We make precision motion equipment and sell it from a catalogue to metrology and optics laboratories.
They ask for a small upright-axis rotary stage that turns mirrors and samples under laser vibrometers.

1. Volume: 200 a year.
2. Load: 20 kg on centre, with 29 N sideways at table height and 70 N down at 50 mm from the axis.
3. Motion: endless, both ways, up to 1,200 rpm; 0.34 N m continuous, 1.37 N m peak.
4. Angle: within 3 arcsec after calibration, repeating within 1.5 arcsec.
5. Bearings and drive add no rumble, cogging, backlash, oil or wear dust.
6. Size: 200 x 200 mm in plan and 150 mm high at most, with connectors and fittings but without cables.
7. Base: it ships on our granite block, 200 x 200 x 60 mm and 7 kg, with M6 inserts on a 125 mm square, and is bolted down from above. Together they weigh 16 kg at most.
8. Work: fixtures use six M5 holes on a 75 mm circle; a 95 mm mirror disc must lie flat. A clear hole of at least 18 mm runs through the axis, for customers who mount the stage over an opening.
9. Our accessory brackets fit 10 mm T-slots 76 mm apart, and M5 holes on 50 x 60 mm.
10. Our controller gives 340 V DC, 3.8 A continuous and 15.2 A peak, by a 9W4 D-sub. A 25-pin D-sub takes 1 Vpp sine and cosine, a marker, three commutation signals and an over-temperature signal.
11. Laboratories have clean dry air at 5.5 bar, up to 50 normal l/min. Our filter unit stops the drive below 2.8 bar; anything that relies on air must hold the load down to there.
12. Metal that the user can touch is earthed, or doubly insulated from the 340 V parts.
13. This is a premium product: performance comes before price.
14. We have a general machine shop with grinding, and a clean assembly room. Suppliers cover castings, sheet metal, mouldings, extrusions, forgings, plating, electronics, windings and optics.

---

## What the loads come to

- Down: 196 N of payload, 70 N at the edge and about 21 N of rotor make 287 N.
- Tilt: 70 N x 50 mm = 3.5 N m. The sideways 29 N acts 39.5 mm above the middle of the bearing and adds 1.1 N m.
- Speed: 1,200 rpm is 126 rad/s, so 0.34 N m is 43 W at the table.
- Angle: 1.5 arcsec is 0.27 micrometres at a scale radius of 37.7 mm.

The ban on rumble and wear dust decides more than the loads do.

## Choosing what may touch the rotor

| Choice | Option | At the brief's limits | Result |
|---|---|---|---|
| Bearing | Ball bearings | 18 balls pass at about 18 x 0.45 x 20 = 160 Hz, and need grease | Out |
| | Air films | No contact; the air is there | Chosen |
| Thrust faces | One, held down by weight | With no payload, 70 N at 50 mm puts the resultant 38 mm off axis; a 71 to 110 mm ring stays pressed all round only within 19 mm | Out |
| | Two, opposed | Each holds the other down | Chosen |
| Drive | Worm, 20:1 | Worm at 24,000 rpm; its teeth need play and oil | Out |
| | Belt, 40 mm pulley radius | 1.37 N m pulls 34 N sideways, more than the whole side load | Out |
| | Motor on the rotor | No teeth, no side pull by design | Chosen |
| Motor place | Round the journal | 10 K between shaft and sleeve takes 0.014 of the 0.024 mm clearance | Out |
| | Below the bearing | Taller, but within 150 mm | Chosen |

## Four films of 0.012 mm

A 60 mm journal runs in a fixed sleeve 46 mm long, between the tabletop and a lower thrust plate. The upper land, 71 to 110 mm across, has 5,540 mm2. The whole 287 N adds a mean of 0.052 MPa there, 9% of the supply, to what balances the lower film.

Eight jewel orifices of 0.15 mm feed each thrust face, and two rows of eight feed the journal. Wide open, all 32 pass 0.57 mm2 x 6.5 bar absolute x 0.2 l/s = 0.74 l/s, or 44 l/min. The films throttle them further. Air stored behind a film makes it hammer, so the thrust pockets are only 1.5 x 0.05 mm and the journal mouths 0.7 x 0.5 mm.

Shaft and sleeve are both aluminium. A steel shaft would open the journal clearance by 11e-6 x 60 x 30 K = 0.020 mm when warm, nearly doubling it. Aluminium needs a hard surface for accidental contact, so the running faces are ground with room for the coat, hard-anodised 0.08 mm and lapped to size. The model does not specify the hard coat yet, only black anodising.

## Torque without teeth

A toothless core has no cogging. Forty steel rings make a core 57 mm inside and 20 mm long, round a winding on a 50 mm liner. Peak torque asks 1.37 N m / 25 mm = 55 N over 31 cm2, or 1.7 N/cm2, which a slotless motor of this kind can give. The winding must give 0.34 / 3.8 = 0.09 N m per ampere. Its back-EMF at full speed is then only 43 W / (1.5 x 3.8 A) x 1.73 = 13 V between leads.

Air drag takes about 8 Pa x 0.019 m2 x 40 mm = 0.006 N m at 1,200 rpm. A 20 kg cylinder 140 mm across has 0.049 kg m2; continuous torque brings it to speed in about 0.049 x 126 / 0.33 = 19 s.

Eighteen flat-backed magnets sit on eighteen flats of a steel hub, under a 0.3 mm stainless band. The band clears the liner by 0.6 mm. Three Hall switches under the magnets' ends commutate.

## Reading arcseconds on a hollow shaft

The 20 mm hole rules out an encoder on the shaft's end. A ring of 11,840 lines at 0.02 mm is 75.4 mm across; one line is 109 arcsec, so the controller must interpolate. The ring sits on a ground 15 degree taper, and its six screws draw it true. An error of 0.003 mm still gives 0.003 / 37.7 = 16 arcsec, so the controller must map each stage.

The readhead rides 2.1 mm off the ring. Its bracket slides out through the side on two pins, and a forked shim sets the gap while the head is read.

## Pieces, materials and processes

| Pieces | Material | Process, and what it asks |
|---|---|---|
| Housing | 6061 | Extruded, sawn, bored: one section from end to end. 200 x 99 mm is 20 m a year, about half a tonne |
| Sleeve, shaft, tabletop, thrust plate | 6061, hard coat | Turned, ground, coated, lapped: running faces open to the tools |
| Stator carrier | 6061, bare | Turned with its seats in one chucking, then milled |
| Base plate, connector box, readhead bracket | 6061, black | Milled: pocket corners to suit the cutter |
| Rotor hub | C45, nickel | Turned, flats milled, bore and taper ground in one holding; steel carries the magnets' flux |
| Laminations | M400-50A | Stamped; 8,000 a year pay for a die |
| Magnet band, shim | 304 | Laser-cut; the band is rolled and welded |
| Bottom cover | 5052 | Laser-cut, countersunk |
| Cable clamp | Acetal | Milled |
| Hall and feedback boards | FR4 | Etched and soldered |

Bought: magnets, winding, liner, encoder ring and head, orifices, O-rings, connectors, inserts, fitting and fasteners.

## Air in, heat and wires out

The air fitting stands in the housing's rear face and feeds the sleeve directly, so the rotor floats with base and box off. Four O-rings, squeezed (1.5 - 1.15) / 1.5 = 23%, part the supply galleries from the exhaust. If the air fails at full speed, a 20 kg load takes at least 0.049 x 126 / 1.37 = 4.5 s to stop. A reservoir with a check valve must be sized to float it that long; the model has none.

At 3.8 A the winding, 5.6 ohm between leads, loses 1.5 x 3.8^2 x 2.8 x 1.3 = 79 W when hot. It is potted in the bare carrier, which passes heat to the housing; a thermistor trips at 100 C.

Every wire stays on the fixed part. The phase socket and the motor's 5 V leads have separate tunnels in the clamp, and a rib parts the 340 V and 5 V contacts in the box. Housing and box have earth lugs; base, carrier and cover earth through bare seats. The floating rotor cannot be earthed, and the sleeve's hard coat may insulate it from the housing. For both, 0.5 mm of liner and 1 mm of potting add to the winding's own resin.

## Putting it together, and back apart

1. Press in the orifices, lap the sleeve, fit it to the housing and turn the air on.
2. Lower in the shaft with its tabletop, bolt on the thrust plate and check that it floats.
3. Bolt on the magnet hub and true the encoder ring.
4. Slide the stator up from below on the base. The carrier is 7 mm inside the housing's bore before the magnets reach the stator, so they cannot pull it sideways on to them.
5. Close the cover, set the readhead, fit the box and balance the rotor.

The readhead comes out with the box off. The Hall board is reached under the cover, which means lifting the stage off its block.

## Check against the brief

| Need | Verdict |
|---|---|
| Loads at 5.5 bar | To be tested; low mean pressure |
| Loads down to 2.8 bar | Missed in combination: each load alone should float, but full weight with full tilt needs full supply. Before release, both thrust lands must be made wider until the two float together in a test at 2.8 bar, at the cost of more air drag and a larger, heavier stage, which may grow by 23 mm in plan and 2.2 kg at most. The model does not have this change yet: it still has the narrower lands |
| 1,200 rpm, endless | No stops; speed to be tested |
| 0.34 and 1.37 N m | To be tested |
| 3 and 1.5 arcsec | To be tested, after mapping. The one readhead takes a sideways shift of the ring for rotation, and 0.55 micrometres makes 3 arcsec. How far the films give under load must be worked out first; if too far, a second head must go in opposite |
| No rumble, cogging, backlash, oil or dust | Backlash, oil and wear dust met: nothing touches while the air is on; rumble and cogging to be tested |
| 200 x 200 x 150 mm | Met: 177 x 162 x 135 mm |
| 16 kg with block | Met: 13.8 kg, with cable plugs and a disc |
| Base, fixtures, brackets | Met: 125 mm square, bolted from above; 75 mm circle; slots and inserts as asked |
| Disc, clear hole | Met: 99 mm flat, 20 mm hole; our own block closes the hole below |
| Controller | Both connectors and all signals provided; open until the buyer confirms that the inputs take 11,840 x 20 = 237 kHz and that 5 V, 0.3 A is there |
| Air, 50 l/min | Met: under 44 l/min |
| Earth or double insulation | Provided; to be tested at voltage |
| 200 a year, premium | Processes suit; not costed |

Three points remain. At full continuous torque the housing may warm by 30 K, which lifts the table 23e-6 x 30 x 135 = 0.09 mm. The angle must be tested warm too, and the buyer asked whether the lift is allowed; if not, the motor needs better cooling. The angle map must be made again after a strip-down. Each shaft is ground to match its own sleeve, so the two are replaced as a pair.

design.py (build123d, millimetres) builds the pieces and their assembly, and ends with product, the parts list, where each made piece names the folder of its shop programs. Its other words: bodies: what moves as one, the first standing still; joins: how the copies of a body hold; joints: a tree, each at 0 in the pose drawn; cables: drawn only; order: each copy with the way it comes from, and how far; show: about six seconds of the product at work; prop: only held or worked on; in_place: wound, tied or threaded where it sits; carries: the load of its use; yearly: how many are made in a year; spec: the ratings, loads, sizes and flows of such a product; drives: what moves each axis; tools: tool points with their payload. Part 1 of 2:

FILE: design.py
"""Direct-drive air-bearing rotary stage, 146 mm frame, on its granite block."""
import math

from build123d import *


def polar(radius, angle):
    return radius * math.cos(math.radians(angle)), radius * math.sin(math.radians(angle))


def bolt_circle(diameter, count, start=0):
    return [polar(diameter / 2, start + 360 * k / count) for k in range(count)]


def grid(width, height, x=0, y=0):
    return [(x + i * width / 2, y + j * height / 2) for i, j in ((1, 1), (-1, 1), (-1, -1), (1, -1))]


def oblong(width, height, radius, x=0, y=0):
    """Corners (x, y, radius) of a rounded rectangle, anticlockwise."""
    return [(*corner, radius) for corner in grid(width, height, x, y)]


def d_outline(length, width, radius, lean, y=0):
    """Corners (x, y, radius) of a D-sub's D, anticlockwise, with its wide side up and its flanks leaning in."""
    wide = length / 2 - radius + radius / math.tan(math.radians(45 - lean / 2))
    narrow = wide - width * math.tan(math.radians(lean))
    return [(x, y + side * width / 2, radius) for x, side in ((wide, 1), (-wide, 1), (-narrow, -1), (narrow, -1))]


def pin_rows(count):
    """D-sub contacts from left to right, in the wide and the narrow row by turns."""
    return [((k - (count - 1) / 2) * PIN_PITCH / 2, (-1) ** k * PIN_ROWS / 2) for k in range(count)]


PITCH = {2: 0.4, 3: 0.5, 4: 0.7, 5: 0.8, 6: 0.8}
CLEARANCE = {2: 2.4, 3: 3.4, 4: 4.5, 5: 5.5, 6: 6.6}
COUNTERBORE = {3: 6, 4: 7.5, 5: 9.5, 6: 13}
COUNTERSINK_D = 6.72  # ISO 10642 M3
RUN_OUT = 2  # pitches drilled past a blind thread
DOWEL_D, DOWEL_L = 3, 8  # ISO 2338 m6
DOWEL_TIGHT_D, DOWEL_SEAT = 2.98, 4.5  # the reamed hole
DOWEL_SLIP_D, DOWEL_ROOM = 3.2, 4.5  # the drilled hole: a dowel only clocks what a pilot centres
EDGE = 0.5  # edge break and lead-in
LEAD_IN = 1  # where the sleeve and the carrier enter the housing
PILOT_PLAY, BORE_PLAY = 0.06, 0.1  # off the diameter of a spigot, and of what slides into the housing
GROUND_PLAY, CENTRING_PLAY = 0.03, 0.01  # off the shaft's ground pilots, and off its nose in the hub
WASHER_D, WASHER_BORE, WASHER_T = 12, 6.4, 1.6  # ISO 7089 M6
TOOTHED_D, TOOTHED_BORE, TOOTHED_T = 6, 3.2, 0.4  # DIN 6798 M3

# ---- Granite block and mirror disc
GRANITE_W, GRANITE_H = 200, 60
GRANITE_HOLES, GRANITE_RECESS_D, GRANITE_RECESS = grid(170, 170), 12, 3
GRANITE_THREAD = 22
DISC_D, DISC_BORE, DISC_T = 95, 25, 1.27  # a 3.5 inch hard-disk platter
TAPES, TAPE_START, TAPE_ARC, TAPE_T, TAPE_LAP = 5, 34, 18, 0.1, 1.5

# ---- The stage; heights are from its mounting face
WIDTH, HEIGHT, APERTURE = 146, 135, 20
HALF = WIDTH / 2

# ---- Base plate
BASE_T = 13
BASE_OUTLINE = oblong(WIDTH, WIDTH, 6)
MOUNT_HOLES, MOUNT_SEAT = grid(125, 125), 4
BASE_BORE = 86
COVER_RECESS_D, COVER_RECESS = 108, 3
BASE_SCREWS, BASE_SCREW_SEAT, BASE_SCREW_THREAD = grid(94, 94), 6, 11
BASE_DOWEL = (-60, -22)
WIRE_WAY_W, WIRE_WAY_END, WIRE_WAY_R = 22, 52, 4.5
WIRE_NOTCH = oblong(WIRE_WAY_END - 30, WIRE_WAY_W, WIRE_WAY_R, (WIRE_WAY_END + 30) / 2)

# ---- Housing
HOUSING_TOP = 112
HOUSING_H = HOUSING_TOP - BASE_T
BORE = 110
SCALLOP_AT, SCALLOP_R, PROFILE_R = 50, 20, 1
SLOT_AT, SLOT_W, SLOT_INNER_W, SLOT_LIP, SLOT_DEPTH = 38, 10, 16, 4, 10
FRONT_INSERTS = grid(50, 60, 0, 66)  # x, height
TOP_INSERTS = grid(104, 104)
INSERT_D, INSERT_SUNK = 6, 0.4
INSERT_L, INSERT_THREAD = 7.5, 9.5
EXHAUST_D, EXHAUST_Z = 4, 49
LEAD_WINDOW_W, LEAD_WINDOW_TOP, WINDOW_R = 40, 22, 3.5  # behind the box, for the stator's leads
HEAD_WINDOW_W, HEAD_WINDOW_H, HEAD_WINDOW_Z = 37, 22, 45  # behind the box, for the readhead
EARTH_AT, EARTH_THREAD = (-23.5, 42), 6.5  # y, height

# ---- Air way: the fitting stands in the housing's rear face and feeds the lower gallery, so the rotor floats with box and base off
AIR_D, FEED_D = 3, 2.5  # exhaust and supply drillings of the sleeve
CORD, GLAND, GALLERY_RING = 1.5, 1.15, 107  # O-ring cord, the depth of its grooves, and its bore
PORT_THREAD, PORT_SPOT_D, PORT_SPOT = 7, 10, 0.5  # the M5 port and its spot face
UNDERCUT, UNDERCUT_W = 0.4, 4.6  # in the housing's bore, so that no port's edge nicks an O-ring on its way in
FITTING_AF, FITTING_L, FITTING_THREAD, TUBE_D = 8, 16, 5, 4
SEAL_D, SEAL_BORE, SEAL_T = 7.8, 5.1, 0.5  # under the fitting
FITTING_Y = HALF - PORT_SPOT + SEAL_T

# ---- Air bearing; the sleeve's own heights are from its lower thrust face
FILM = 0.012  # each shaft is ground to match its sleeve
JOURNAL_D, SLEEVE_L = 60, 46
NECK_D, NECK_T = 139, 6
RELIEF, RELIEF_D, LAND_D = 0.5, 71, 110
SLEEVE_SEAT = SLEEVE_L - RELIEF - NECK_T
SLEEVE_Z = HOUSING_TOP - SLEEVE_SEAT
SLEEVE_MID = SLEEVE_L / 2
ROWS = [SLEEVE_MID - 9.5, SLEEVE_MID + 9.5]  # journal orifices
GALLERY_Z, VENT_Z = SLEEVE_Z + ROWS[0], SLEEVE_Z + SLEEVE_MID
RING_GROOVES = [SLEEVE_MID + step for step in (-14, -5, 5, 14)]
RING_GROOVE_W, GALLERY_W, GALLERY_DEPTH, VENT_DEPTH = 2, 4, 1.5, 1
FEED_ANGLES, FEED_CIRCLE = [45 * k for k in range(8)], 88
VENT_ANGLES, VENT_CIRCLE = [112.5, 292.5], 67
FEEDS = [polar(FEED_CIRCLE / 2, angle) for angle in FEED_ANGLES]
VENTS = [polar(VENT_CIRCLE / 2, angle) for angle in VENT_ANGLES]
# Every orifice is pressed home on a shoulder. The thrust ones go in from the lands, stand proud by their stock, and are lapped flush.
# The journal ones go in from outside, on to the drill's cone; the supply holds them there, and a short mouth leads on to the film.
# Pockets and mouths are kept small, because air that is stored behind a film makes it hammer.
ORIFICE_D, JOURNAL_ORIFICE_D, ORIFICE_L, ORIFICE_BORE = 3.5, 3, 3, 0.15
POCKET_D, POCKET_DEPTH, ORIFICE_STOCK = 1.5, 0.05, 0.05  # the recess over a thrust jewel, as lapped, and what lapping takes off
ORIFICE_GRIP, ORIFICE_EASE, ORIFICE_LEAD = 0.02, 0.2, 0.6  # interference; play and length of the leading end
MOUTH_D, MOUTH_L, DRILL_POINT = 0.7, 0.5, 118
CONE_SLOPE = 1 / math.tan(math.radians(DRILL_POINT / 2))
JOURNAL_SEAT_R = JOURNAL_D / 2 + MOUTH_L + (JOURNAL_ORIFICE_D - ORIFICE_GRIP - MOUTH_D) / 2 * CONE_SLOPE  # where the cone begins
SLEEVE_SCREWS, SLEEVE_SCREW_SEAT, SLEEVE_SCREW_THREAD = bolt_circle(125, 8, 22.5), 1.8, 10
SLEEVE_DOWEL = polar(62.5, 180)
SHAFT_L = SLEEVE_L + 2 * FILM
SHAFT_Z = SLEEVE_Z - FILM
PILOT_D, PILOT_L, PILOT_RECESS = 28, 2.5, 3
NOSE_D, NOSE_L, NOSE_RECESS = 25, 4, 4.5  # the shaft reaches through the thrust plate and centres the hub itself
SHAFT_SCREWS, SHAFT_THREAD = bolt_circle(42, 6), 11.5
SHAFT_DOWEL, HUB_DOWEL = polar(21, 90), polar(21, 270)
PLATE_D, PLATE_T, PLATE_SCREW_SINK = 106, 13, 6.5
PLATE_Z = SHAFT_Z - PLATE_T
PILOT_STEP = 1 - PLATE_T  # where the lower pilot steps down to the nose

# ---- Tabletop; its own heights are from its thrust face
TABLE_Z = SHAFT_Z + SHAFT_L
TABLE_T = HEIGHT - SLEEVE_Z - SLEEVE_L
TABLE_D, TABLE_RIM, TABLE_FLAT_D, TABLE_STEP = 140, 8.5, 100, 2
TABLE_SCREW_SINK = 6
PAYLOAD_HOLES, PAYLOAD_THREAD = bolt_circle(50, 3, 30) + bolt_circle(75, 6), 9  # M5
BALANCE_HOLES, BALANCE_SPOT_D, BALANCE_SEAT = bolt_circle(112, 5, 7), 6, 11.6
BALANCE_PROUD = 0.8
BALANCE_L, BALANCE_THREAD = 5, 6  # M4 set screws

# ---- Rotor hub, magnets and encoder; the hub's own heights are from the face that bears on the thrust plate
HUB_FLANGE_D, HUB_FLANGE_T, HUB_SHOULDER_D, HUB_NOSE_D = 75, 6.5, 48, 25
HUB_MAGNET_TOP, HUB_END = -23.5, -58.5
HUB_SCREWS, HUB_SCREW_SEAT, HUB_SCREW_THREAD = bolt_circle(66, 6, 30), 3.2, 8
# The hub has a flat for each pole. A magnet is as wide as its flat, which sets the pitch and carries the torque.
POLES, MAGNET_SEAT_D, MAGNET_FLATS, MAGNET_D, MAGNET_L, MAGNET_W = 18, 43, 42, 48, 26, 7.4
BOND, BAND_T = 0.1, 0.3  # glue line, and the band over the magnets
MAGNET_Z = PLATE_Z + HUB_MAGNET_TOP - MAGNET_L
SCALE_D, SCALE_BORE, SCALE_H, SCALE_SCREW_SINK = 75.4, 55, 10, 3.5  # 11,840 lines at 0.02
SCALE_SCREWS = bolt_circle(65, 6)
# The ring sits on its maker's 15 degree taper without play, clear of the flange, so that its six screws can draw it true.
TAPER, TAPER_L, TAPER_SEAT, SCALE_DRAW = 15, 7, 6, 0.5
TAPER_RATE = 2 * math.tan(math.radians(TAPER))
TAPER_D = SCALE_BORE + TAPER_RATE * TAPER_L  # at the ring's upper face
TAPER_END = -HUB_FLANGE_T - SCALE_DRAW - TAPER_SEAT
SCALE_Z = PLATE_Z - HUB_FLANGE_T - SCALE_DRAW - SCALE_H
READHEAD_DEPTH, READHEAD_L, READHEAD_H, RIDE_HEIGHT = 10, 35, 13.5, 2.1
READHEAD_X = SCALE_D / 2 + RIDE_HEIGHT + READHEAD_DEPTH / 2
READHEAD_Z = SCALE_Z + (SCALE_H - READHEAD_H) / 2
READHEAD_SCREWS, READHEAD_THREAD = [(0, -9), (0, 9)], 6

# ---- Stator; the carrier's own heights are from the top of the base plate
# The whole outside is the pilot. Its skirt is 7 inside the housing's bore before the magnets reach the stator.
CARRIER_H, CARRIER_DECK, CARRIER_SKIRT_BORE, CARRIER_SPIGOT = 39, 28, 100, 5
CARRIER_LIP_D, CARRIER_LIP, WIRE_WAY_TOP = 59, 6, 6
HEAD_POCKET_X, HEAD_POCKET_W, HEAD_POCKET_FLOOR, HEAD_POCKET_R = 38, 40, 20, 4.5  # room for the readhead
HEAD_POCKET = oblong(BORE / 2 + 2 * HEAD_POCKET_R - HEAD_POCKET_X, HEAD_POCKET_W, HEAD_POCKET_R, (BORE / 2 + 2 * HEAD_POCKET_R + HEAD_POCKET_X) / 2)
EXHAUST_NOTCH_W = 8  # in the skirt, behind the front exhaust
CARRIER_SCREWS, CARRIER_SCREW_SEAT, CARRIER_SCREW_THREAD = bolt_circle(97, 4, 45), 8, 9
CARRIER_DOWEL = polar(49, 180)
CORE_D, CORE_BORE, LAMINATION_T, LAMINATIONS = 70, 57, 0.5, 40
CORE_PLAY = 2 * BOND
CORE_L = LAMINATIONS * LAMINATION_T
CORE_Z = BASE_T + CARRIER_DECK - CARRIER_LIP - CORE_L
LINER_D, LINER_BORE = 51, 50  # glass-epoxy: the second insulation between winding and rotor
LINER_Z, LINER_L = BASE_T - CARRIER_SPIGOT, CARRIER_SPIGOT + CARRIER_DECK
WINDING_BORE, END_TURN_D, END_TURN_H, END_TURN_EDGE = LINER_D + BOND, 68, 5, 1
# The leads leave through a moulded key on the axis of phase B. It fits the carrier's wire way, and so times the winding to the Hall board.
KEY_START, KEY_END, KEY_W = 30, 40, WIRE_WAY_W - BORE_PLAY
LEAD_Z = CORE_Z - END_TURN_H / 2
THERMISTOR_D, THERMISTOR_L, THERMISTOR_X, THERMISTOR_Y = 3, 15, 26.5, 8  # over its sleeve, which reaches out of the key

# ---- Readhead bracket, about the middle of the readhead's underside. A shoulder squares the head, and the leg slides on two guide pins
# behind the box. A forked shim under the leg sets the ride height, and is changed from the side while the head reads the ring.
BRACKET_W, BRACKET_T, BRACKET_NOSE, BRACKET_SHOULDER, BRACKET_LEG_T, BRACKET_LEG_H = 32, 6, 5.5, 2, 6, 18
BRACKET_SCREW_SINK, BRACKET_THREAD, BRACKET_SCREW_Z = 3.2, 8, 28
BRACKET_SCREWS, GUIDES = [[(-y, BRACKET_SCREW_Z), (y, BRACKET_SCREW_Z)] for y in (5.5, 12)]  # y, height
GUIDE_L, GUIDE_SEAT, GUIDE_BORE = 14, 5, 3.03  # ISO 2338 m6 pins
SHIM_T, SHIM_H, SHIM_TAB, SHIM_SLOT = 0.5, 10, 5, 3.6  # chosen from 0.3 to 0.8
SHIM_OUTLINE = [(BRACKET_W / 2 + SHIM_TAB, SHIM_H / 2, 1), (-BRACKET_W / 2, SHIM_H / 2, 1), (-BRACKET_W / 2, SHIM_SLOT / 2, 1),
                (GUIDES[1][0] + SHIM_SLOT / 2, SHIM_SLOT / 2, 1), (GUIDES[1][0] + SHIM_SLOT / 2, -SHIM_SLOT / 2, 1),
                (-BRACKET_W / 2, -SHIM_SLOT / 2, 1), (-BRACKET_W / 2, -SHIM_H / 2, 1), (BRACKET_W / 2 + SHIM_TAB, -SHIM_H / 2, 1)]
BRACKET_SEAT = HALF + SHIM_T - READHEAD_X
BRACKET_END = BRACKET_SEAT + BRACKET_LEG_T
BRACKET_OUTLINE = oblong(BRACKET_END + BRACKET_NOSE, BRACKET_W, 2, (BRACKET_END - BRACKET_NOSE) / 2)

# ---- Hall board, about the stage's axis; it hangs under the carrier with its parts down, 2 mm of potting from the winding
BOARD_T, BOARD_HOLE_D, BOARD_THREAD = 1.6, 2.2, 5.5
BOARD_EDGE = 36
BOARD_OUTLINE = [(BOARD_EDGE, -21, 2), (BOARD_EDGE, 21, 2), (27, 33, 2), (21, 33, 2), (15, 14, 2),
                 (15, -14, 2), (21, -33, 2), (27, -33, 2)]
BOARD_SCREWS = [polar(39, -48), polar(39, 48)]
HALL_R, HALL_STEP = 24, 240 / (POLES / 2)  # 240 electrical degrees apart
BOARD_Z = BASE_T - CARRIER_SPIGOT
SOCKET_X = BOARD_EDGE - 0.8  # its mouth

# ---- JST SH sockets and plugs of the two boards and the readhead; contacts are 1 apart
HALL_WAYS, SENSOR_WAYS, READHEAD_WAYS = 5, 7, 8
SOCKET_DEPTH, SOCKET_H, SOCKET_WALL, SH_NOSE, SH_GRIP = 4.25, 2.9, 0.5, 3, 2
SH_LOCK = 0.04

# ---- Phase socket and its latching plug, about the middle of the socket's mouth
PHASE_LEAD_D, SIGNAL_LEAD_D = 1.6, 0.8  # silicone-covered
PHASE_PITCH, PHASE_W, PHASE_H, PHASE_L, PHASE_WALL, PHASE_KEY = 3.5, 12.5, 5.5, 15, 0.7, 1.2
PHASE_NOSE, PHASE_GRIP, PHASE_EAR, PHASE_PLAY = 7, 6, 1, 0.1
LATCH_W, LATCH_T, LATCH_RISE, CATCH_L, CATCH_H = 3, 0.9, 1.2, 2, 0.7
PHASE_X, PHASE_Y, PHASE_Z = 70.5, -5, BASE_T + PHASE_H / 2

# ---- Cable clamp and bottom cover. The clamp holds the phase socket between its ears, and grips only the 5 V leads.
CLAMP_X, CLAMP_W, CLAMP_L, CLAMP_H = 61, 7, 36, 8
PHASE_TUNNEL, SIGNAL_TUNNEL = (PHASE_Y, PHASE_W + PHASE_PLAY, PHASE_H + PHASE_PLAY), (7, 6.8, 0.7)  # y, width, height
CLAMP_OUTLINE = oblong(CLAMP_W, CLAMP_L, 2)
CLAMP_HOLES, CLAMP_SCREW_SINK = [(0, -14.5), (0, 14.5)], 3.5  # screwed from under the base
CLAMP_SCREWS = [(CLAMP_X + x, y) for x, y in CLAMP_HOLES]
COVER_D, COVER_T, COVER_BORE = COVER_RECESS_D - 1, 2.5, HUB_NOSE_D + 2
COVER_SCREWS = bolt_circle(98, 6, 30)

# ---- Connector box: its own x is the stage's y, its y the height, and its z points away from the housing
BOX_W, BOX_BOTTOM, BOX_TOP, BOX_DEPTH, BOX_R, BOX_CHAMFER = 64, 1, 58, 26, 4, 3
BOX_OUTLINE = oblong(BOX_W, BOX_TOP - BOX_BOTTOM, BOX_R, 0, (BOX_TOP + BOX_BOTTOM) / 2)
BOX_WALL, BOX_ROOM_W, BOX_ROOM_FLOOR, BOX_ROOM_TOP, BOX_ROOM_R = 1.6, 58, 12, 48, 4.5
BOX_RIB_AT, BOX_RIB_W, BOX_RIB_TOP = 31, 6, 15  # parts the 340 V contacts from the 5 V ones
BOX_LOFT_W, BOX_LOFT_TOP, BOX_LOFT_DEPTH = 39, 54.5, 19.5  # for the feedback board
BOX_ROOM, BOX_LOFT, *BOX_BAYS = [oblong(width, high - low, BOX_ROOM_R, 0, (high + low) / 2) for width, low, high in (
    (BOX_ROOM_W, BOX_ROOM_FLOOR, BOX_ROOM_TOP), (BOX_LOFT_W, BOX_RIB_AT + BOX_RIB_W, BOX_LOFT_TOP),
    (BOX_ROOM_W, BOX_ROOM_FLOOR, BOX_RIB_AT - BOX_RIB_W / 2), (BOX_ROOM_W, BOX_RIB_AT + BOX_RIB_W / 2, BOX_ROOM_TOP))]
BOX_EARTH_AT = (-7, BOX_RIB_AT)
BOX_LOW_SCREWS, BOX_HIGH_SCREWS = [(-24, 7.5), (24, 7.5)], [(-24, 52.5), (24, 52.5)]
BOX_SCREW_SINK, BOX_SCREW_THREAD = 6.5, 6.5
BOX_VENT_W, BOX_VENT_L, BOX_VENT_AT = 3, 12, 12
MOTOR_Z, FEEDBACK_Z = 21, 41

# ---- D-sub connectors, shell size B (IEC 60807), mounted from inside in the standard's rear-mount cut-out, and their moulded cable plugs
POST_PITCH, POST_AF, POST_H, POST_THREAD, POST_TAPPED = 47.04, 4.75, 4.75, 5, 4
POST_HOLE_D, POST_NUT_D, POST_NUT_H = 3.1, 5, 3
DSUB_FLANGE_L, DSUB_FLANGE_W, DSUB_FLANGE_T = 53, 12.5, 0.8
DSUB_SHELL, DSUB_SHELL_H, DSUB_SHELL_WALL, DSUB_LEAN = (39.8, 9.2, 2.6), 6, 0.4, 10  # length, width, corner radius
DSUB_REAR_SHELL, DSUB_CUTOUT = (41.3, 10.7, 3), (42.5, 11.4, 3.35)
DSUB_BACK, DSUB_CUP, DSUB_STANDOFF = 4.5, 3.5, 1
DSUB_CUTOUTS = [d_outline(*DSUB_CUTOUT, DSUB_LEAN, z) for z in (MOTOR_Z, FEEDBACK_Z)]
DSUB_SEAT = BOX_DEPTH - BOX_WALL - DSUB_FLANGE_T
FLANGE_HOLES = [(-POST_PITCH / 2, 0), (POST_PITCH / 2, 0)]
POSTS = [(x, z) for z in (MOTOR_Z, FEEDBACK_Z) for x, _ in FLANGE_HOLES]
PIN_PITCH, PIN_ROWS, POWER_PINS = 2.77, 2.84, (-15, -8, 8, 15)  # A1 to A4
PIN_D, POWER_PIN_D, TAIL_D, TAIL_HOLE_D = 1, 3.6, 0.6, 1
HOOD_W, HOOD_T, HOOD_L, HOOD_NOSE_L, HOOD_NOSE_W, HOOD_NECK_W = 55, 16, 28, 14, 36, 17
BOOT_D, BOOT_L, BOOT_RIB, CABLE_D = 12.5, 13.5, 3.4, 9
KNOB_D, KNOB_L, THUMB_ENGAGED = 6, 23, 3.5
PLUG_X = HALF + BOX_DEPTH + POST_H
HOOD_X = PLUG_X + DSUB_FLANGE_T
LUG_D, LUG_T, LUG_L, LUG_BARREL_D = 6.5, 0.8, 10, 3

# ---- Feedback board, about the middle of the 25-pin connector that carries it; its two sockets face the housing
FEEDBACK_OUTLINE = oblong(37, 17.5, 4, 0, 3.75)
FEEDBACK_SEAT = DSUB_SEAT - DSUB_BACK - DSUB_STANDOFF - BOARD_T
ENCODER_SOCKET, SENSOR_SOCKET = (-7, 9), (9.3, 9)

UP = (Align.CENTER, Align.CENTER, Align.MIN)
DOWN = (Align.CENTER, Align.CENTER, Align.MAX)


# ---- Features. A hole starts at the current locations and runs along their -z.
def top(points, z):
    return [Location((x, y, z)) for x, y in points]


def under(points, z):
    return [Location((x, y, z), (180, 0, 0)) for x, y in points]


def right(points, z=0, x=HALF):
    """Points (y, height) on a face that looks to +x, of a piece whose origin is at height z."""
    return [Plane.YZ.offset(x).location * Pos(y, height - z) for y, height in points]


def front(points, z=0):
    return [Plane.XZ.offset(HALF).location * Pos(x, height - z) for x, height in points]


def radial(angles, radius, z):
    return [Rot(Z=angle) * Pos(radius, 0, z) * Rot(Y=90) for angle in angles]


def tap_drill(size):
    return round(size - PITCH[size], 1)


def drill(d, depth):
    Cylinder(d / 2, depth, align=DOWN, mode=Mode.SUBTRACT)


def tap(size, depth):
    drill(size, depth)
    drill(tap_drill(size), depth + RUN_OUT * PITCH[size])


def counterbore(size, sink, depth):
    drill(COUNTERBORE[size], sink)
    drill(CLEARANCE[size], depth)


def countersink(depth):
    Cone(0, COUNTERSINK_D / 2, COUNTERSINK_D / 2, align=DOWN, mode=Mode.SUBTRACT)
    drill(CLEARANCE[3], depth)


def rounded(corners):
    """A sketch from corners (x, y, radius)."""
    with BuildSketch() as sketch:
        Polygon(*[(x, y) for x, y, _ in corners], align=None)
        for radius in {r for _, _, r in corners if r}:
            fillet([v for v in sketch.vertices() if any(r == radius and math.dist((x, y), (v.X, v.Y)) < 1e-6 for x, y, r in corners)], radius)
    return sketch.sketch


def broken(corners):
    """Points (radius, z) from corners (diameter, z) or (diameter, z, chamfer)."""
    plain, points = [Vector(c[0] / 2, c[1]) for c in corners], []
    for k, corner in enumerate(corners):
        ends = (plain[k - 1], plain[(k + 1) % len(plain)]) if len(corner) == 3 else ()
        points += [plain[k] + (end - plain[k]).normalized() * corner[2] for end in ends] or [plain[k]]
    return [(p.X, p.Y) for p in points]


def half_section(corners):
    """The sketch that a turned piece is revolved from."""
    with BuildSketch() as sketch:
        Polygon(*broken(corners), align=None)
    return Plane.XZ * sketch.sketch


def ring_groove(outer, inner, z, width):
    with BuildSketch() as sketch:
        with Locations(((outer + inner) / 4, z)):
            Rectangle((outer - inner) / 2, width)
    revolve(Plane.XZ * sketch.sketch, Axis.Z, mode=Mode.SUBTRACT)


def break_rims(part, size, ends=(0, -1)):
    for end in ends:
        chamfer(part.faces().filter_by(Plane.XY).sort_by(Axis.Z)[end].outer_wire().edges(), size)


# ---- Sections
def housing_outline():
    """The extrusion, anticlockwise: each side has two T-slots and ends in a scallop."""
    side = [(HALF, -SCALLOP_AT, PROFILE_R)]
    for centre in (-SLOT_AT, SLOT_AT):
        flank = [(HALF, SLOT_W / 2), (HALF - SLOT_LIP, SLOT_W / 2), (HALF - SLOT_LIP, SLOT_INNER_W / 2), (HALF - SLOT_DEPTH, SLOT_INNER_W / 2)]
        side += [(x, centre - y, PROFILE_R) for x, y in flank] + [(x, centre + y, PROFILE_R) for x, y in flank[::-1]]
    side += [(HALF, SCALLOP_AT, PROFILE_R), (SCALLOP_AT, SCALLOP_AT, SCALLOP_R)]
    return [(c * x - s * y, s * x + c * y, r) for c, s in ((1, 0), (0, 1), (-1, 0), (0, -1)) for x, y, r in side]


# Turned pieces: corners (diameter, z, chamfer), from the bore's lower end outward, up and back in.
UNDERCUTS = [(BORE + 2 * depth, z - BASE_T + way * (UNDERCUT_W / 2 + ramp)) for z in (GALLERY_Z, VENT_Z)
             for depth, way, ramp in ((0, -1, LEAD_IN), (UNDERCUT, -1, 0), (UNDERCUT, 1, 0), (0, 1, LEAD_IN))]
HOUSING_BORE = [(BORE + 2 * EDGE, 0), (BORE, LEAD_IN), *UNDERCUTS, (BORE, HOUSING_H - LEAD_IN), (BORE + 2 * EDGE, HOUSING_H)]
SLEEVE_SECTION = [
    (JOURNAL_D, RELIEF, EDGE), (RELIEF_D - 2 * RELIEF, RELIEF), (RELIEF_D, 0), (BORE - BORE_PLAY, 0, LEAD_IN),
    (BORE - BORE_PLAY, SLEEVE_SEAT), (NECK_D, SLEEVE_SEAT, EDGE), (NECK_D, SLEEVE_L - RELIEF, EDGE),
    (LAND_D + 2 * RELIEF, SLEEVE_L - RELIEF), (LAND_D, SLEEVE_L), (RELIEF_D, SLEEVE_L),
    (RELIEF_D - 2 * RELIEF, SLEEVE_L - RELIEF), (JOURNAL_D, SLEEVE_L - RELIEF, EDGE)]
SHAFT_SECTION = [
    (APERTURE, -PLATE_T - NOSE_L, EDGE), (NOSE_D - CENTRING_PLAY, -PLATE_T - NOSE_L, EDGE), (NOSE_D - CENTRING_PLAY, PILOT_STEP),
    (PILOT_D - GROUND_PLAY, PILOT_STEP, EDGE), (PILOT_D - GROUND_PLAY, 0),
    (JOURNAL_D - 2 * FILM, 0, EDGE), (JOURNAL_D - 2 * FILM, SHAFT_L, EDGE), (PILOT_D - GROUND_PLAY, SHAFT_L),
    (PILOT_D - GROUND_PLAY, SHAFT_L + PILOT_L, EDGE), (APERTURE, SHAFT_L + PILOT_L, EDGE)]
TABLE_SECTION = [
    (APERTURE, PILOT_RECESS, EDGE), (PILOT_D, PILOT_RECESS), (PILOT_D, 0, EDGE), (TABLE_D, 0, EDGE), (TABLE_D, TABLE_RIM, EDGE),
    (TABLE_FLAT_D, TABLE_T - TABLE_STEP), (TABLE_FLAT_D, TABLE_T, EDGE), (APERTURE, TABLE_T, EDGE)]
PLATE_SECTION = [(PILOT_D, 0, EDGE), (PLATE_D, 0, EDGE), (PLATE_D, PLATE_T, EDGE), (PILOT_D, PLATE_T, EDGE)]
HUB_TAPER = [(TAPER_D - TAPER_RATE * TAPER_SEAT, TAPER_END), (TAPER_D + TAPER_RATE * SCALE_DRAW, -HUB_FLANGE_T)]
HUB_SECTION = [
    (APERTURE, HUB_END, EDGE), (HUB_NOSE_D, HUB_END, EDGE), (HUB_NOSE_D, HUB_MAGNET_TOP - MAGNET_L),
    (MAGNET_SEAT_D, HUB_MAGNET_TOP - MAGNET_L, 2 * EDGE), (MAGNET_SEAT_D, HUB_MAGNET_TOP), (HUB_SHOULDER_D, HUB_MAGNET_TOP, EDGE),
    (HUB_SHOULDER_D, TAPER_END), (*HUB_TAPER[0], EDGE), HUB_TAPER[1], (HUB_FLANGE_D, -HUB_FLANGE_T, EDGE), (HUB_FLANGE_D, 0, EDGE),
    (NOSE_D, 0, EDGE), (NOSE_D, -NOSE_RECESS), (APERTURE, -NOSE_RECESS, EDGE)]
HUB_FLATS = [(x, y, 0) for x, y in bolt_circle(MAGNET_FLATS / math.cos(math.pi / POLES), POLES, 180 / POLES)]
CARRIER_SECTION = [
    (CORE_D + CORE_PLAY, -CARRIER_SPIGOT, EDGE), (BASE_BORE - PILOT_PLAY, -CARRIER_SPIGOT, EDGE), (BASE_BORE - PILOT_PLAY, 0),
    (BORE - BORE_PLAY, 0, EDGE), (BORE - BORE_PLAY, CARRIER_H, LEAD_IN), (CARRIER_SKIRT_BORE, CARRIER_H, EDGE), (CARRIER_SKIRT_BORE, CARRIER_DECK),
    (CARRIER_LIP_D, CARRIER_DECK), (CARRIER_LIP_D, CARRIER_DECK - CARRIER_LIP), (CORE_D + CORE_PLAY, CARRIER_DECK - CARRIER_LIP)]
# The way of a journal orifice, along its own axis from the bearing's axis: mouth, cone, reamed seat and clearance drilling
JOURNAL_FEED_SECTION = [
    (0, JOURNAL_D / 2 - 1), (MOUTH_D, JOURNAL_D / 2 - 1), (MOUTH_D, JOURNAL_D / 2 + MOUTH_L), (JOURNAL_ORIFICE_D - ORIFICE_GRIP, JOURNAL_SEAT_R),
    (JOURNAL_ORIFICE_D - ORIFICE_GRIP, JOURNAL_SEAT_R + ORIFICE_L), (JOURNAL_ORIFICE_D + ORIFICE_EASE, JOURNAL_SEAT_R + ORIFICE_L + ORIFICE_EASE / 2),
    (JOURNAL_ORIFICE_D + ORIFICE_EASE, BORE / 2), (0, BORE / 2)]
LEAD_WINDOW = oblong(LEAD_WINDOW_W, 2 * (LEAD_WINDOW_TOP - BASE_T), WINDOW_R)
HEAD_WINDOW = oblong(HEAD_WINDOW_W, HEAD_WINDOW_H, WINDOW_R, 0, HEAD_WINDOW_Z - BASE_T)
WINDOW_DEPTH = HALF - BORE / 2 + 4


# ---- Made pieces
def make_base_plate():
    with BuildPart() as base:
        extrude(rounded(BASE_OUTLINE), BASE_T)
        break_rims(base, EDGE)
        with Locations(top([(0, 0)], BASE_T)):
            drill(BASE_BORE, BASE_T)
            Cone(BASE_BORE / 2, BASE_BORE / 2 + EDGE, EDGE, align=DOWN, mode=Mode.SUBTRACT)
        with Locations(under([(0, 0)], 0)):
            drill(COVER_RECESS_D, COVER_RECESS)
        extrude(rounded(WIRE_NOTCH), BASE_T, mode=Mode.SUBTRACT)
        with Locations(top(MOUNT_HOLES, BASE_T)):
            counterbore(6, BASE_T - MOUNT_SEAT, BASE_T)
        with Locations(under(BASE_SCREWS, 0)):
            counterbore(5, BASE_SCREW_SEAT, BASE_T)
        with Locations(under(CARRIER_SCREWS, 0)):
            counterbore(4, CARRIER_SCREW_SEAT, BASE_T)
        with Locations(under(COVER_SCREWS, 0)):
            drill(3, BASE_T)
        with Locations(top([BASE_DOWEL, CARRIER_DOWEL], BASE_T)):
            drill(DOWEL_TIGHT_D, DOWEL_SEAT)
        with Locations(under(CLAMP_SCREWS, 0)):
            counterbore(3, CLAMP_SCREW_SINK, BASE_T)
        with Locations(right(BOX_LOW_SCREWS)):
            tap(3, BOX_SCREW_THREAD)
    return base.part


def make_housing():
    with BuildPart() as housing:
        extrude(rounded(housing_outline()), HOUSING_H)
        break_rims(housing, EDGE)
        revolve(half_section([(0, 0), *HOUSING_BORE, (0, HOUSING_H)]), Axis.Z, mode=Mode.SUBTRACT)
        for window in (LEAD_WINDOW, HEAD_WINDOW):
            extrude(Plane.YZ.offset(HALF) * rounded(window), -WINDOW_DEPTH, mode=Mode.SUBTRACT)
        with Locations(top(SLEEVE_SCREWS, HOUSING_H)):
            tap(4, SLEEVE_SCREW_THREAD)
        with Locations(top([SLEEVE_DOWEL], HOUSING_H)):
            drill(DOWEL_TIGHT_D, DOWEL_SEAT)
        with Locations(top(TOP_INSERTS, HOUSING_H) + front(FRONT_INSERTS, BASE_T)):
            tap(INSERT_D, INSERT_THREAD)
        with Locations(under(BASE_SCREWS, 0)):
            tap(5, BASE_SCREW_THREAD)
        with Locations(under([BASE_DOWEL], 0)):
            drill(DOWEL_SLIP_D, DOWEL_ROOM)
        with Locations(right(BOX_HIGH_SCREWS, BASE_T)):
            tap(3, BOX_SCREW_THREAD)
        with Locations(right([EARTH_AT], BASE_T)):
            tap(3, EARTH_THREAD)
        with Locations(right(BRACKET_SCREWS, BASE_T)):
            tap(3, BRACKET_THREAD)
        with Locations(right(GUIDES, BASE_T)):
            drill(DOWEL_TIGHT_D, GUIDE_SEAT)
        # Supply port in the rear face, straight into the lower gallery
        with Locations(radial([90], HALF, GALLERY_Z - BASE_T)):
            drill(PORT_SPOT_D, PORT_SPOT)
            drill(5, PORT_SPOT + PORT_THREAD)
            drill(tap_drill(5), WINDOW_DEPTH)
        # Exhausts: the motor room's to the front
        with Locations(front([(0, EXHAUST_Z)], BASE_T) + radial([90], HALF, VENT_Z - BASE_T)):
            drill(EXHAUST_D, WINDOW_DEPTH)
    return housing.part


def make_bearing_sleeve():
    with BuildPart() as journal_feed:
        revolve(half_section(JOURNAL_FEED_SECTION), Axis.Z)
    with BuildPart() as sleeve:
        revolve(half_section(SLEEVE_SECTION), Axis.Z)
        for z in RING_GROOVES:
            ring_groove(BORE, BORE - 2 * GLAND, z, RING_GROOVE_W)
        for z in (*ROWS, SLEEVE_MID):
            ring_groove(BORE, BORE - 2 * GALLERY_DEPTH, z, GALLERY_W)
        ring_groove(JOURNAL_D + 2 * VENT_DEPTH, JOURNAL_D - 1, SLEEVE_MID, GALLERY_W)
        # The upright feeds join both galleries and end in the seats of the thrust orifices
        with Locations(top(FEEDS, SLEEVE_L)):
            drill(FEED_D, SLEEVE_L)
        with Locations(top(FEEDS, SLEEVE_L) + under(FEEDS, 0)):
            drill(ORIFICE_D - ORIFICE_GRIP, ORIFICE_L)
        with Locations([place for z in ROWS for place in radial(FEED_ANGLES, 0, z)]):
            add(journal_feed.part, mode=Mode.SUBTRACT)
        with Locations(top(VENTS, SLEEVE_L)):
            drill(AIR_D, SLEEVE_L)
        with Locations(radial(VENT_ANGLES, BORE / 2, SLEEVE_MID)):
            drill(AIR_D, (BORE - JOURNAL_D) / 2 + 1)
        with Locations(top(SLEEVE_SCREWS, SLEEVE_L - RELIEF)):
            counterbore(4, NECK_T - SLEEVE_SCREW_SEAT, NECK_T)
        with Locations(top([SLEEVE_DOWEL], SLEEVE_L - RELIEF)):
            drill(DOWEL_SLIP_D, NECK_T)
    return sleeve.part


def make_journal_shaft():
    with BuildPart() as shaft:
        revolve(half_section(SHAFT_SECTION), Axis.Z)
        with Locations(top(SHAFT_SCREWS, SHAFT_L) + under(SHAFT_SCREWS, 0)):
            tap(5, SHAFT_THREAD)
        with Locations(top([SHAFT_DOWEL], SHAFT_L) + under([SHAFT_DOWEL], 0)):
            drill(DOWEL_TIGHT_D, DOWEL_SEAT)
    return shaft.part


def make_tabletop():
    with BuildPart() as table:
        revolve(half_section(TABLE_SECTION), Axis.Z)
        with Locations(top(SHAFT_SCREWS, TABLE_T)):
            counterbore(5, TABLE_SCREW_SINK, TABLE_T)
        with Locations(top(PAYLOAD_HOLES, TABLE_T)):
            tap(5, PAYLOAD_THREAD)
        with Locations(top(BALANCE_HOLES, TABLE_T)):
            drill(BALANCE_SPOT_D, TABLE_T - BALANCE_SEAT)
        with Locations(top(BALANCE_HOLES, BALANCE_SEAT)):
            tap(4, BALANCE_THREAD)
        with Locations(under([SHAFT_DOWEL], 0)):
            drill(DOWEL_SLIP_D, DOWEL_ROOM)
    return table.part


def make_thrust_plate():
    with BuildPart() as plate:
        revolve(half_section(PLATE_SECTION), Axis.Z)
        with Locations(under(SHAFT_SCREWS, 0)):
            counterbore(5, PLATE_SCREW_SINK, PLATE_T)
        with Locations(under(HUB_SCREWS, 0)):
            tap(3, HUB_SCREW_THREAD)
        with Locations(top([SHAFT_DOWEL], PLATE_T) + under([HUB_DOWEL], 0)):
            drill(DOWEL_SLIP_D, DOWEL_ROOM)
    return plate.part


def make_rotor_hub():
    with BuildPart() as hub:
        revolve(half_section(HUB_SECTION), Axis.Z)
        with BuildSketch(Plane.XY.offset(HUB_MAGNET_TOP)):
            Circle(MAGNET_D / 2)
            add(rounded(HUB_FLATS), mode=Mode.SUBTRACT)
        extrude(amount=-MAGNET_L, mode=Mode.SUBTRACT)
        with Locations(under(HUB_SCREWS, -HUB_FLANGE_T)):
            counterbore(3, HUB_FLANGE_T - HUB_SCREW_SEAT, HUB_FLANGE_T)
        with Locations(top(SCALE_SCREWS, 0)):
            drill(3, HUB_FLANGE_T)
        with Locations(top([HUB_DOWEL], 0)):
            drill(DOWEL_TIGHT_D, DOWEL_SEAT)
    return hub.part


def make_magnet_band():
    with BuildPart() as band:
        with BuildSketch():
            Circle(MAGNET_D / 2 + BOND + BAND_T)
            Circle(MAGNET_D / 2 + BOND, mode=Mode.SUBTRACT)
        extrude(amount=MAGNET_L)
    return band.part


def make_stator_carrier():
    with BuildPart() as carrier:
        revolve(half_section(CARRIER_SECTION), Axis.Z)
        with Locations((0, 0, WIRE_WAY_TOP)):
            Box(BORE, WIRE_WAY_W, WIRE_WAY_TOP + CARRIER_SPIGOT, align=(Align.MIN, Align.CENTER, Align.MAX), mode=Mode.SUBTRACT)
        extrude(Plane.XY.offset(CARRIER_H) * rounded(HEAD_POCKET), HEAD_POCKET_FLOOR - CARRIER_H, mode=Mode.SUBTRACT)
        with Locations((0, 0, CARRIER_DECK)):
            Box(EXHAUST_NOTCH_W, BORE, CARRIER_H, align=(Align.CENTER, Align.MAX, Align.MIN), mode=Mode.SUBTRACT)
        with Locations(under(CARRIER_SCREWS, 0)):
            tap(4, CARRIER_SCREW_THREAD)
        with Locations(under([CARRIER_DOWEL], 0)):
            drill(DOWEL_SLIP_D, DOWEL_ROOM)
        with Locations(under(BOARD_SCREWS, -CARRIER_SPIGOT)):
            tap(2, BOARD_THREAD)
    return carrier.part


def make_lamination():
    with BuildPart() as lamination:
        with BuildSketch():
            Circle(CORE_D / 2)
            Circle(CORE_BORE / 2, mode=Mode.SUBTRACT)
        extrude(amount=LAMINATION_T)
    return lamination.part


def make_readhead_bracket():
    with BuildPart() as bracket:
        extrude(Plane.XY.offset(BRACKET_SHOULDER) * rounded(BRACKET_OUTLINE), -BRACKET_SHOULDER - BRACKET_LEG_H)
        with Locations((BRACKET_SEAT, 0, -BRACKET_T)):
            Box(BRACKET_SEAT + BRACKET_NOSE, BRACKET_W, BRACKET_LEG_H, align=(Align.MAX, Align.CENTER, Align.MAX), mode=Mode.SUBTRACT)
        with Locations((READHEAD_DEPTH / 2, 0, 0)):
            Box(READHEAD_DEPTH + BRACKET_NOSE, BRACKET_W, BRACKET_SHOULDER, align=(Align.MAX, Align.CENTER, Align.MIN), mode=Mode.SUBTRACT)
        with Locations(under(READHEAD_SCREWS, -BRACKET_T)):
            counterbore(3, BRACKET_SCREW_SINK, BRACKET_T)
        with Locations(right(BRACKET_SCREWS, READHEAD_Z, BRACKET_END)):
            counterbore(3, BRACKET_SCREW_SINK, BRACKET_LEG_T)
        with Locations(right(GUIDES, READHEAD_Z, BRACKET_END)):
            drill(GUIDE_BORE, BRACKET_LEG_T)
    return bracket.part


def make_readhead_shim():
    with BuildPart() as shim:
        extrude(rounded(SHIM_OUTLINE), SHIM_T)
    return shim.part


def make_hall_board():
    with BuildPart() as board:
        extrude(rounded(BOARD_OUTLINE), BOARD_T)
        with Locations(top(BOARD_SCREWS, BOARD_T)):
            drill(BOARD_HOLE_D, BOARD_T)
    return board.part


def make_feedback_board():
    with BuildPart() as board:
        extrude(rounded(FEEDBACK_OUTLINE), BOARD_T)
        with Locations(top(pin_rows(25), BOARD_T)):
            drill(TAIL_HOLE_D, BOARD_T)
    return board.part


def make_cable_clamp():
    with BuildPart() as clamp:
        extrude(rounded(CLAMP_OUTLINE), CLAMP_H)
        for y, width, height in (PHASE_TUNNEL, SIGNAL_TUNNEL):
            with Locations((0, y)):
                Box(CLAMP_W, width, height, align=UP, mode=Mode.SUBTRACT)
        with Locations(under(CLAMP_HOLES, 0)):
            drill(3, CLAMP_H)
    return clamp.part


def make_bottom_cover():
    with BuildPart() as cover:
        with BuildSketch():
            Circle(COVER_D / 2)
            Circle(COVER_BORE / 2, mode=Mode.SUBTRACT)
        extrude(amount=COVER_T)
        with Locations(under(COVER_SCREWS, 0)):
            countersink(COVER_T)
    return cover.part


def make_connector_box():
    with BuildPart() as box:
        extrude(rounded(BOX_OUTLINE), BOX_DEPTH)
        break_rims(box, BOX_CHAMFER, ends=[-1])
        extrude(rounded(BOX_ROOM), BOX_RIB_TOP, mode=Mode.SUBTRACT)
        extrude(rounded(BOX_LOFT), BOX_LOFT_DEPTH, mode=Mode.SUBTRACT)
        for bay in BOX_BAYS:
            extrude(rounded(bay), BOX_DEPTH - BOX_WALL, mode=Mode.SUBTRACT)
        with Locations(under([BOX_EARTH_AT], BOX_RIB_TOP)):
            tap(3, EARTH_THREAD)
        for cutout in DSUB_CUTOUTS:
            extrude(Plane.XY.offset(BOX_DEPTH) * rounded(cutout), -BOX_WALL, mode=Mode.SUBTRACT)
        with Locations(top(POSTS, BOX_DEPTH)):
            drill(POST_HOLE_D, BOX_WALL)
        with Locations(top(BOX_LOW_SCREWS + BOX_HIGH_SCREWS, BOX_DEPTH)):
            counterbore(3, BOX_SCREW_SINK, BOX_DEPTH)
        with BuildSketch(Plane.XZ.offset(-BOX_TOP)):
            with Locations((0, BOX_VENT_AT)):
                SlotOverall(BOX_VENT_L, BOX_VENT_W, rotation=90)
        extrude(amount=BOX_TOP - BOX_LOFT_TOP, mode=Mode.SUBTRACT)
    return box.part


# ---- Bought pieces
def hex_socket(z, across, depth):
    with BuildSketch() as sketch:
        RegularPolygon(across / 2, 6, major_radius=False)
    extrude(Plane.XY.offset(z) * sketch.sketch, -depth, mode=Mode.SUBTRACT)


def make_cap_screw(size, length):
    """ISO 4762."""
    head, key = {2: (3.8, 1.5), 3: (5.5, 2.5), 4: (7, 3), 5: (8.5, 4), 6: (10, 5)}[size]
    with BuildPart() as screw:
        revolve(half_section([(0, -length), (size, -length, size / 10), (size, 0), (head, 0), (head, size, size / 10), (0, size)]), Axis.Z)
        hex_socket(size, key, 0.55 * size)
    return screw.part


def make_countersunk_screw(length):
    """ISO 10642 M3."""
    with BuildPart() as screw:
        revolve(half_section([(0, -length), (3, -length, 0.3), (3, (3 - COUNTERSINK_D) / 2), (COUNTERSINK_D, 0), (0, 0)]), Axis.Z)
        hex_socket(0, 2, 1.3)
    return screw.part


def make_set_screw(size, length):
    """ISO 4026."""
    with BuildPart() as screw:
        revolve(half_section([(0, -length), (size, -length, size / 10), (size, 0), (0, 0)]), Axis.Z)
        hex_socket(0, size / 2, 0.4 * size)
    return screw.part


def make_tube(outer, inner, length):
    """Washers, the bore liner and the mirror disc; also the toothed washers and the coils of the thread inserts"""
    with BuildPart() as tube:
        with BuildSketch():
            Circle(outer / 2)
            Circle(inner / 2, mode=Mode.SUBTRACT)
        extrude(amount=length)
    return tube.part


def make_pin(d, length):
    with BuildPart() as pin:
        Cylinder(d / 2, length, align=UP)
        break_rims(pin, d / 10)
    return pin.part


def make_o_ring(bore):
    with BuildPart() as ring:
        Torus((bore + CORD) / 2, CORD / 2)
    return ring.part


def make_orifice():
    """As lapped: its jewel lies under the pocket in the face at z = 0, and its eased end goes in first."""
    end, step = ORIFICE_D - ORIFICE_EASE, ORIFICE_LEAD - ORIFICE_L
    with BuildPart() as orifice:
        revolve(half_section([(ORIFICE_D / 2, -ORIFICE_L), (end, -ORIFICE_L), (end, step), (ORIFICE_D, step + ORIFICE_EASE), (ORIFICE_D, 0),
                              (ORIFICE_BORE, 0), (ORIFICE_BORE, -EDGE), (ORIFICE_D / 2, -EDGE)]), Axis.Z)
        drill(POCKET_D, POCKET_DEPTH)
    return orifice.part


def make_journal_orifice():
    """Its jewel is in the tip at z = 0, behind which it has the cone of its seat."""
    end = JOURNAL_ORIFICE_D - ORIFICE_EASE
    cone = (end - MOUTH_D) / 2 * CONE_SLOPE
    step, back = cone + ORIFICE_LEAD, cone + ORIFICE_L
    with BuildPart() as orifice:
        revolve(half_section([(ORIFICE_BORE, 0), (MOUTH_D, 0), (end, cone), (end, step), (JOURNAL_ORIFICE_D, step + ORIFICE_EASE),
                              (JOURNAL_ORIFICE_D, back), (JOURNAL_ORIFICE_D / 2, back), (JOURNAL_ORIFICE_D / 2, step), (ORIFICE_BORE, EDGE)]), Axis.Z)
    return orifice.part


def make_granite_block():
    with BuildPart() as granite:
        Box(GRANITE_W, GRANITE_W, GRANITE_H, align=UP)
        chamfer(granite.edges(), EDGE)
        with Locations(top(MOUNT_HOLES + GRANITE_HOLES, GRANITE_H)):
            drill(6, GRANITE_THREAD)
        with Locations(top(GRANITE_HOLES, GRANITE_H)):
            drill(GRANITE_RECESS_D, GRANITE_RECESS)
    return granite.part

def make_tape():
    """From the disc's rim over the table's step and down its cone; z = 0 is the table's thrust face."""
    flat = TABLE_FLAT_D / 2
    slope = (TABLE_T - TABLE_STEP - TABLE_RIM) / (TABLE_D / 2 - flat)
    underside = [(DISC_D / 2 - TAPE_LAP, TABLE_T + DISC_T), (DISC_D / 2, TABLE_T + DISC_T), (flat - EDGE, TABLE_T), (flat, TABLE_T - EDGE),
                 *[(r, TABLE_T - TABLE_STEP - slope * (r - flat)) for r in (flat + TABLE_STEP, TABLE_D / 2 - 2 * EDGE)]]
    with BuildPart() as tape:
        with BuildSketch(Plane.XZ):
            Polygon(*underside, *[(r, z + TAPE_T) for r, z in underside[::-1]], align=None)
        revolve(axis=Axis.Z, revolution_arc=TAPE_ARC)
    return tape.part


def make_magnet():
    """A flat back and a curved face."""
    with BuildPart() as magnet:
        with BuildSketch():
            with Locations((MAGNET_FLATS / 2 + BOND, 0)):
                Rectangle(MAGNET_D / 2, MAGNET_W, align=(Align.MIN, Align.CENTER))
            Circle(MAGNET_D / 2, mode=Mode.INTERSECT)
        extrude(amount=MAGNET_L)
    return magnet.part


def make_winding():
    """Overlapped coils in resin and an insulating wrap; the end turns at the lead end are flared against the core."""
    outer, end = CORE_BORE - CORE_PLAY, CORE_L + END_TURN_H
    with BuildPart() as winding:
        revolve(half_section([(WINDING_BORE, -END_TURN_H), (END_TURN_D, -END_TURN_H, END_TURN_EDGE), (END_TURN_D, 0), (outer, 0),
                              (outer, end, END_TURN_EDGE), (WINDING_BORE, end)]), Axis.Z)
        with BuildSketch(Plane.YZ.offset(KEY_START)) as key:
            Rectangle(KEY_W, END_TURN_H, align=(Align.CENTER, Align.MAX))
            chamfer(key.vertices().group_by(Axis.Y)[-1], EDGE)
        extrude(amount=KEY_END - KEY_START)
        with Locations(right([(THERMISTOR_Y, LEAD_Z)], CORE_Z, KEY_END)):
            drill(THERMISTOR_D + 2 * BOND, KEY_END - THERMISTOR_X)
    return winding.part


def make_lower_potting():
    """Fills the carrier's bore round the flared end turns and the key; z = 0 is the core's lower face."""
    bore, floor = CORE_D + CORE_PLAY, LINER_Z - CORE_Z
    with BuildPart() as potting:
        revolve(half_section([(LINER_D, floor), (bore, floor), (bore, 0), (END_TURN_D, 0), (END_TURN_D, -END_TURN_H, END_TURN_EDGE), (LINER_D, -END_TURN_H)]), Axis.Z)
        Box(KEY_END, KEY_W, END_TURN_H, align=(Align.MIN, Align.CENTER, Align.MAX), mode=Mode.SUBTRACT)
    return potting.part


def make_upper_potting():
    """Fills the carrier's lip round the far end turns; z = 0 is the core's upper face."""
    outer = CORE_BORE - CORE_PLAY
    with BuildPart() as potting:
        revolve(half_section([(outer, 0), (CARRIER_LIP_D, 0), (CARRIER_LIP_D, CARRIER_LIP), (LINER_D, CARRIER_LIP),
                              (LINER_D, END_TURN_H), (outer, END_TURN_H, END_TURN_EDGE)]), Axis.Z)
    return potting.part


def make_encoder_ring():
    with BuildPart() as ring:
        revolve(half_section([(SCALE_BORE, 0, EDGE), (SCALE_D, 0, EDGE), (SCALE_D, SCALE_H, EDGE), (TAPER_D, SCALE_H, EDGE),
                              (SCALE_BORE, SCALE_H - TAPER_L)]), Axis.Z)
        with Locations(under(SCALE_SCREWS, 0)):
            counterbore(3, SCALE_SCREW_SINK, SCALE_H)
    return ring.part


def sh_mouth(ways):
    Box(2 * SH_NOSE, ways + 2 * SOCKET_WALL, SOCKET_H - 2 * SOCKET_WALL, mode=Mode.SUBTRACT)


def make_readhead():
    with BuildPart() as head:
        extrude(rounded(oblong(READHEAD_DEPTH, READHEAD_L, 1.5)), READHEAD_H)
        with Locations((-READHEAD_DEPTH / 2, 0, READHEAD_H / 2)):
            Box(2 * EDGE, 12, 7, mode=Mode.SUBTRACT)  # optical window
        with Locations((READHEAD_DEPTH / 2, 0, READHEAD_H / 2)):
            sh_mouth(READHEAD_WAYS)
        with Locations(under(READHEAD_SCREWS, 0)):
            drill(3, READHEAD_THREAD)
    return head.part


def make_sh_socket(ways):
    with BuildPart() as socket:
        Box(SOCKET_DEPTH, ways + 4 * SOCKET_WALL, SOCKET_H, align=(Align.MAX, Align.CENTER, Align.CENTER))
        sh_mouth(ways)
    return socket.part


def make_sh_plug(ways):
    with BuildPart() as plug:
        Box(SH_GRIP, ways + 4 * SOCKET_WALL, SOCKET_H - 0.1, align=(Align.MIN, Align.CENTER, Align.CENTER))
        Box(SH_NOSE, ways + 2 * SOCKET_WALL + SH_LOCK, SOCKET_H - 2 * SOCKET_WALL, align=(Align.MAX, Align.CENTER, Align.CENTER))
    return plug.part


def phase_nose(wall):
    """The plug's nose, keyed by two cut corners."""
    with BuildSketch() as sketch:
        Rectangle(PHASE_W - 2 * wall, PHASE_H - 2 * wall)
        chamfer(sketch.vertices().group_by(Axis.Y)[0], PHASE_KEY)
    return Plane.YZ * sketch.sketch


def make_phase_socket():
    with BuildPart() as socket:
        Box(PHASE_L, PHASE_W, PHASE_H, align=(Align.MAX, Align.CENTER, Align.CENTER))
        with Locations([(CLAMP_X - PHASE_X + way * (CLAMP_W + PHASE_EAR + PHASE_PLAY) / 2, 0) for way in (-1, 1)]):
            Box(PHASE_EAR, PHASE_W + 2 * PHASE_EAR, PHASE_H)
        with BuildSketch(Plane.XZ):
            Polygon((0, PHASE_H / 2), (-CATCH_L, PHASE_H / 2 + CATCH_H), (-CATCH_L, PHASE_H / 2), align=None)
        extrude(amount=LATCH_W / 2, both=True)
        extrude(phase_nose(PHASE_WALL), -PHASE_NOSE, mode=Mode.SUBTRACT)
    return socket.part


def make_phase_plug():
    back, arm, hook = PHASE_H / 2, PHASE_H / 2 + LATCH_RISE, -CATCH_L - PHASE_PLAY / 2
    with BuildPart() as plug:
        Box(PHASE_GRIP, PHASE_W, PHASE_H, align=(Align.MIN, Align.CENTER, Align.CENTER))
        extrude(phase_nose(PHASE_WALL + PHASE_PLAY / 2), PHASE_PLAY - PHASE_NOSE)
        with BuildSketch(Plane.XZ):
            Polygon((PHASE_GRIP, back), (PHASE_GRIP, arm + LATCH_T), (hook - CATCH_L, arm + LATCH_T), (hook - CATCH_L, arm), (hook, back + PHASE_PLAY),
                    (hook, arm), (PHASE_GRIP - 2 * LATCH_T, arm), (PHASE_GRIP - 2 * LATCH_T, back), align=None)
        extrude(amount=LATCH_W / 2, both=True)
    return plug.part


def d_shape(size, inset=0):
    length, width, radius = size
    return rounded(d_outline(length - 2 * inset, width - 2 * inset, radius - inset, DSUB_LEAN))


# Contacts: diameter, diameter of the solder cup or tail, places
MOTOR_CONTACTS = [(POWER_PIN_D, POWER_PIN_D, [(x, 0) for x in POWER_PINS]), (PIN_D, PIN_D, pin_rows(5))]
FEEDBACK_CONTACTS = [(PIN_D, TAIL_D, pin_rows(25))]


def dsub_flange():
    extrude(rounded(oblong(DSUB_FLANGE_L, DSUB_FLANGE_W, 1)), DSUB_FLANGE_T)


def make_panel_connector(contacts, standoff=0):
    with BuildPart() as connector:
        dsub_flange()
        extrude(d_shape(DSUB_SHELL), DSUB_FLANGE_T + DSUB_SHELL_H)
        extrude(d_shape(DSUB_REAR_SHELL), -DSUB_BACK)
        extrude(d_shape(DSUB_SHELL, DSUB_SHELL_WALL), -DSUB_BACK - standoff)
        extrude(Plane.XY.offset(DSUB_FLANGE_T) * d_shape(DSUB_SHELL, DSUB_SHELL_WALL), DSUB_SHELL_H, mode=Mode.SUBTRACT)
        for d, tail, points in contacts:
            with Locations(top(points, 0)):
                Cylinder(d / 2, DSUB_SHELL_H, align=UP)
                Cylinder(tail / 2, DSUB_BACK + DSUB_CUP, align=DOWN)
        with Locations(top(FLANGE_HOLES, DSUB_FLANGE_T)):
            Cylinder(POST_NUT_D / 2, DSUB_FLANGE_T + POST_NUT_H, align=DOWN)
            drill(3, DSUB_FLANGE_T + POST_NUT_H)
    return connector.part


def make_plug_shell(contacts):
    with BuildPart() as shell:
        dsub_flange()
        extrude(d_shape(DSUB_SHELL, DSUB_SHELL_WALL + 0.05), -DSUB_SHELL_H)
        with Locations(top(FLANGE_HOLES, DSUB_FLANGE_T)):
            drill(POST_HOLE_D, DSUB_FLANGE_T)
        for d, _, points in contacts:
            with Locations(top(points, 0)):
                drill(d, DSUB_SHELL_H)
    return shell.part
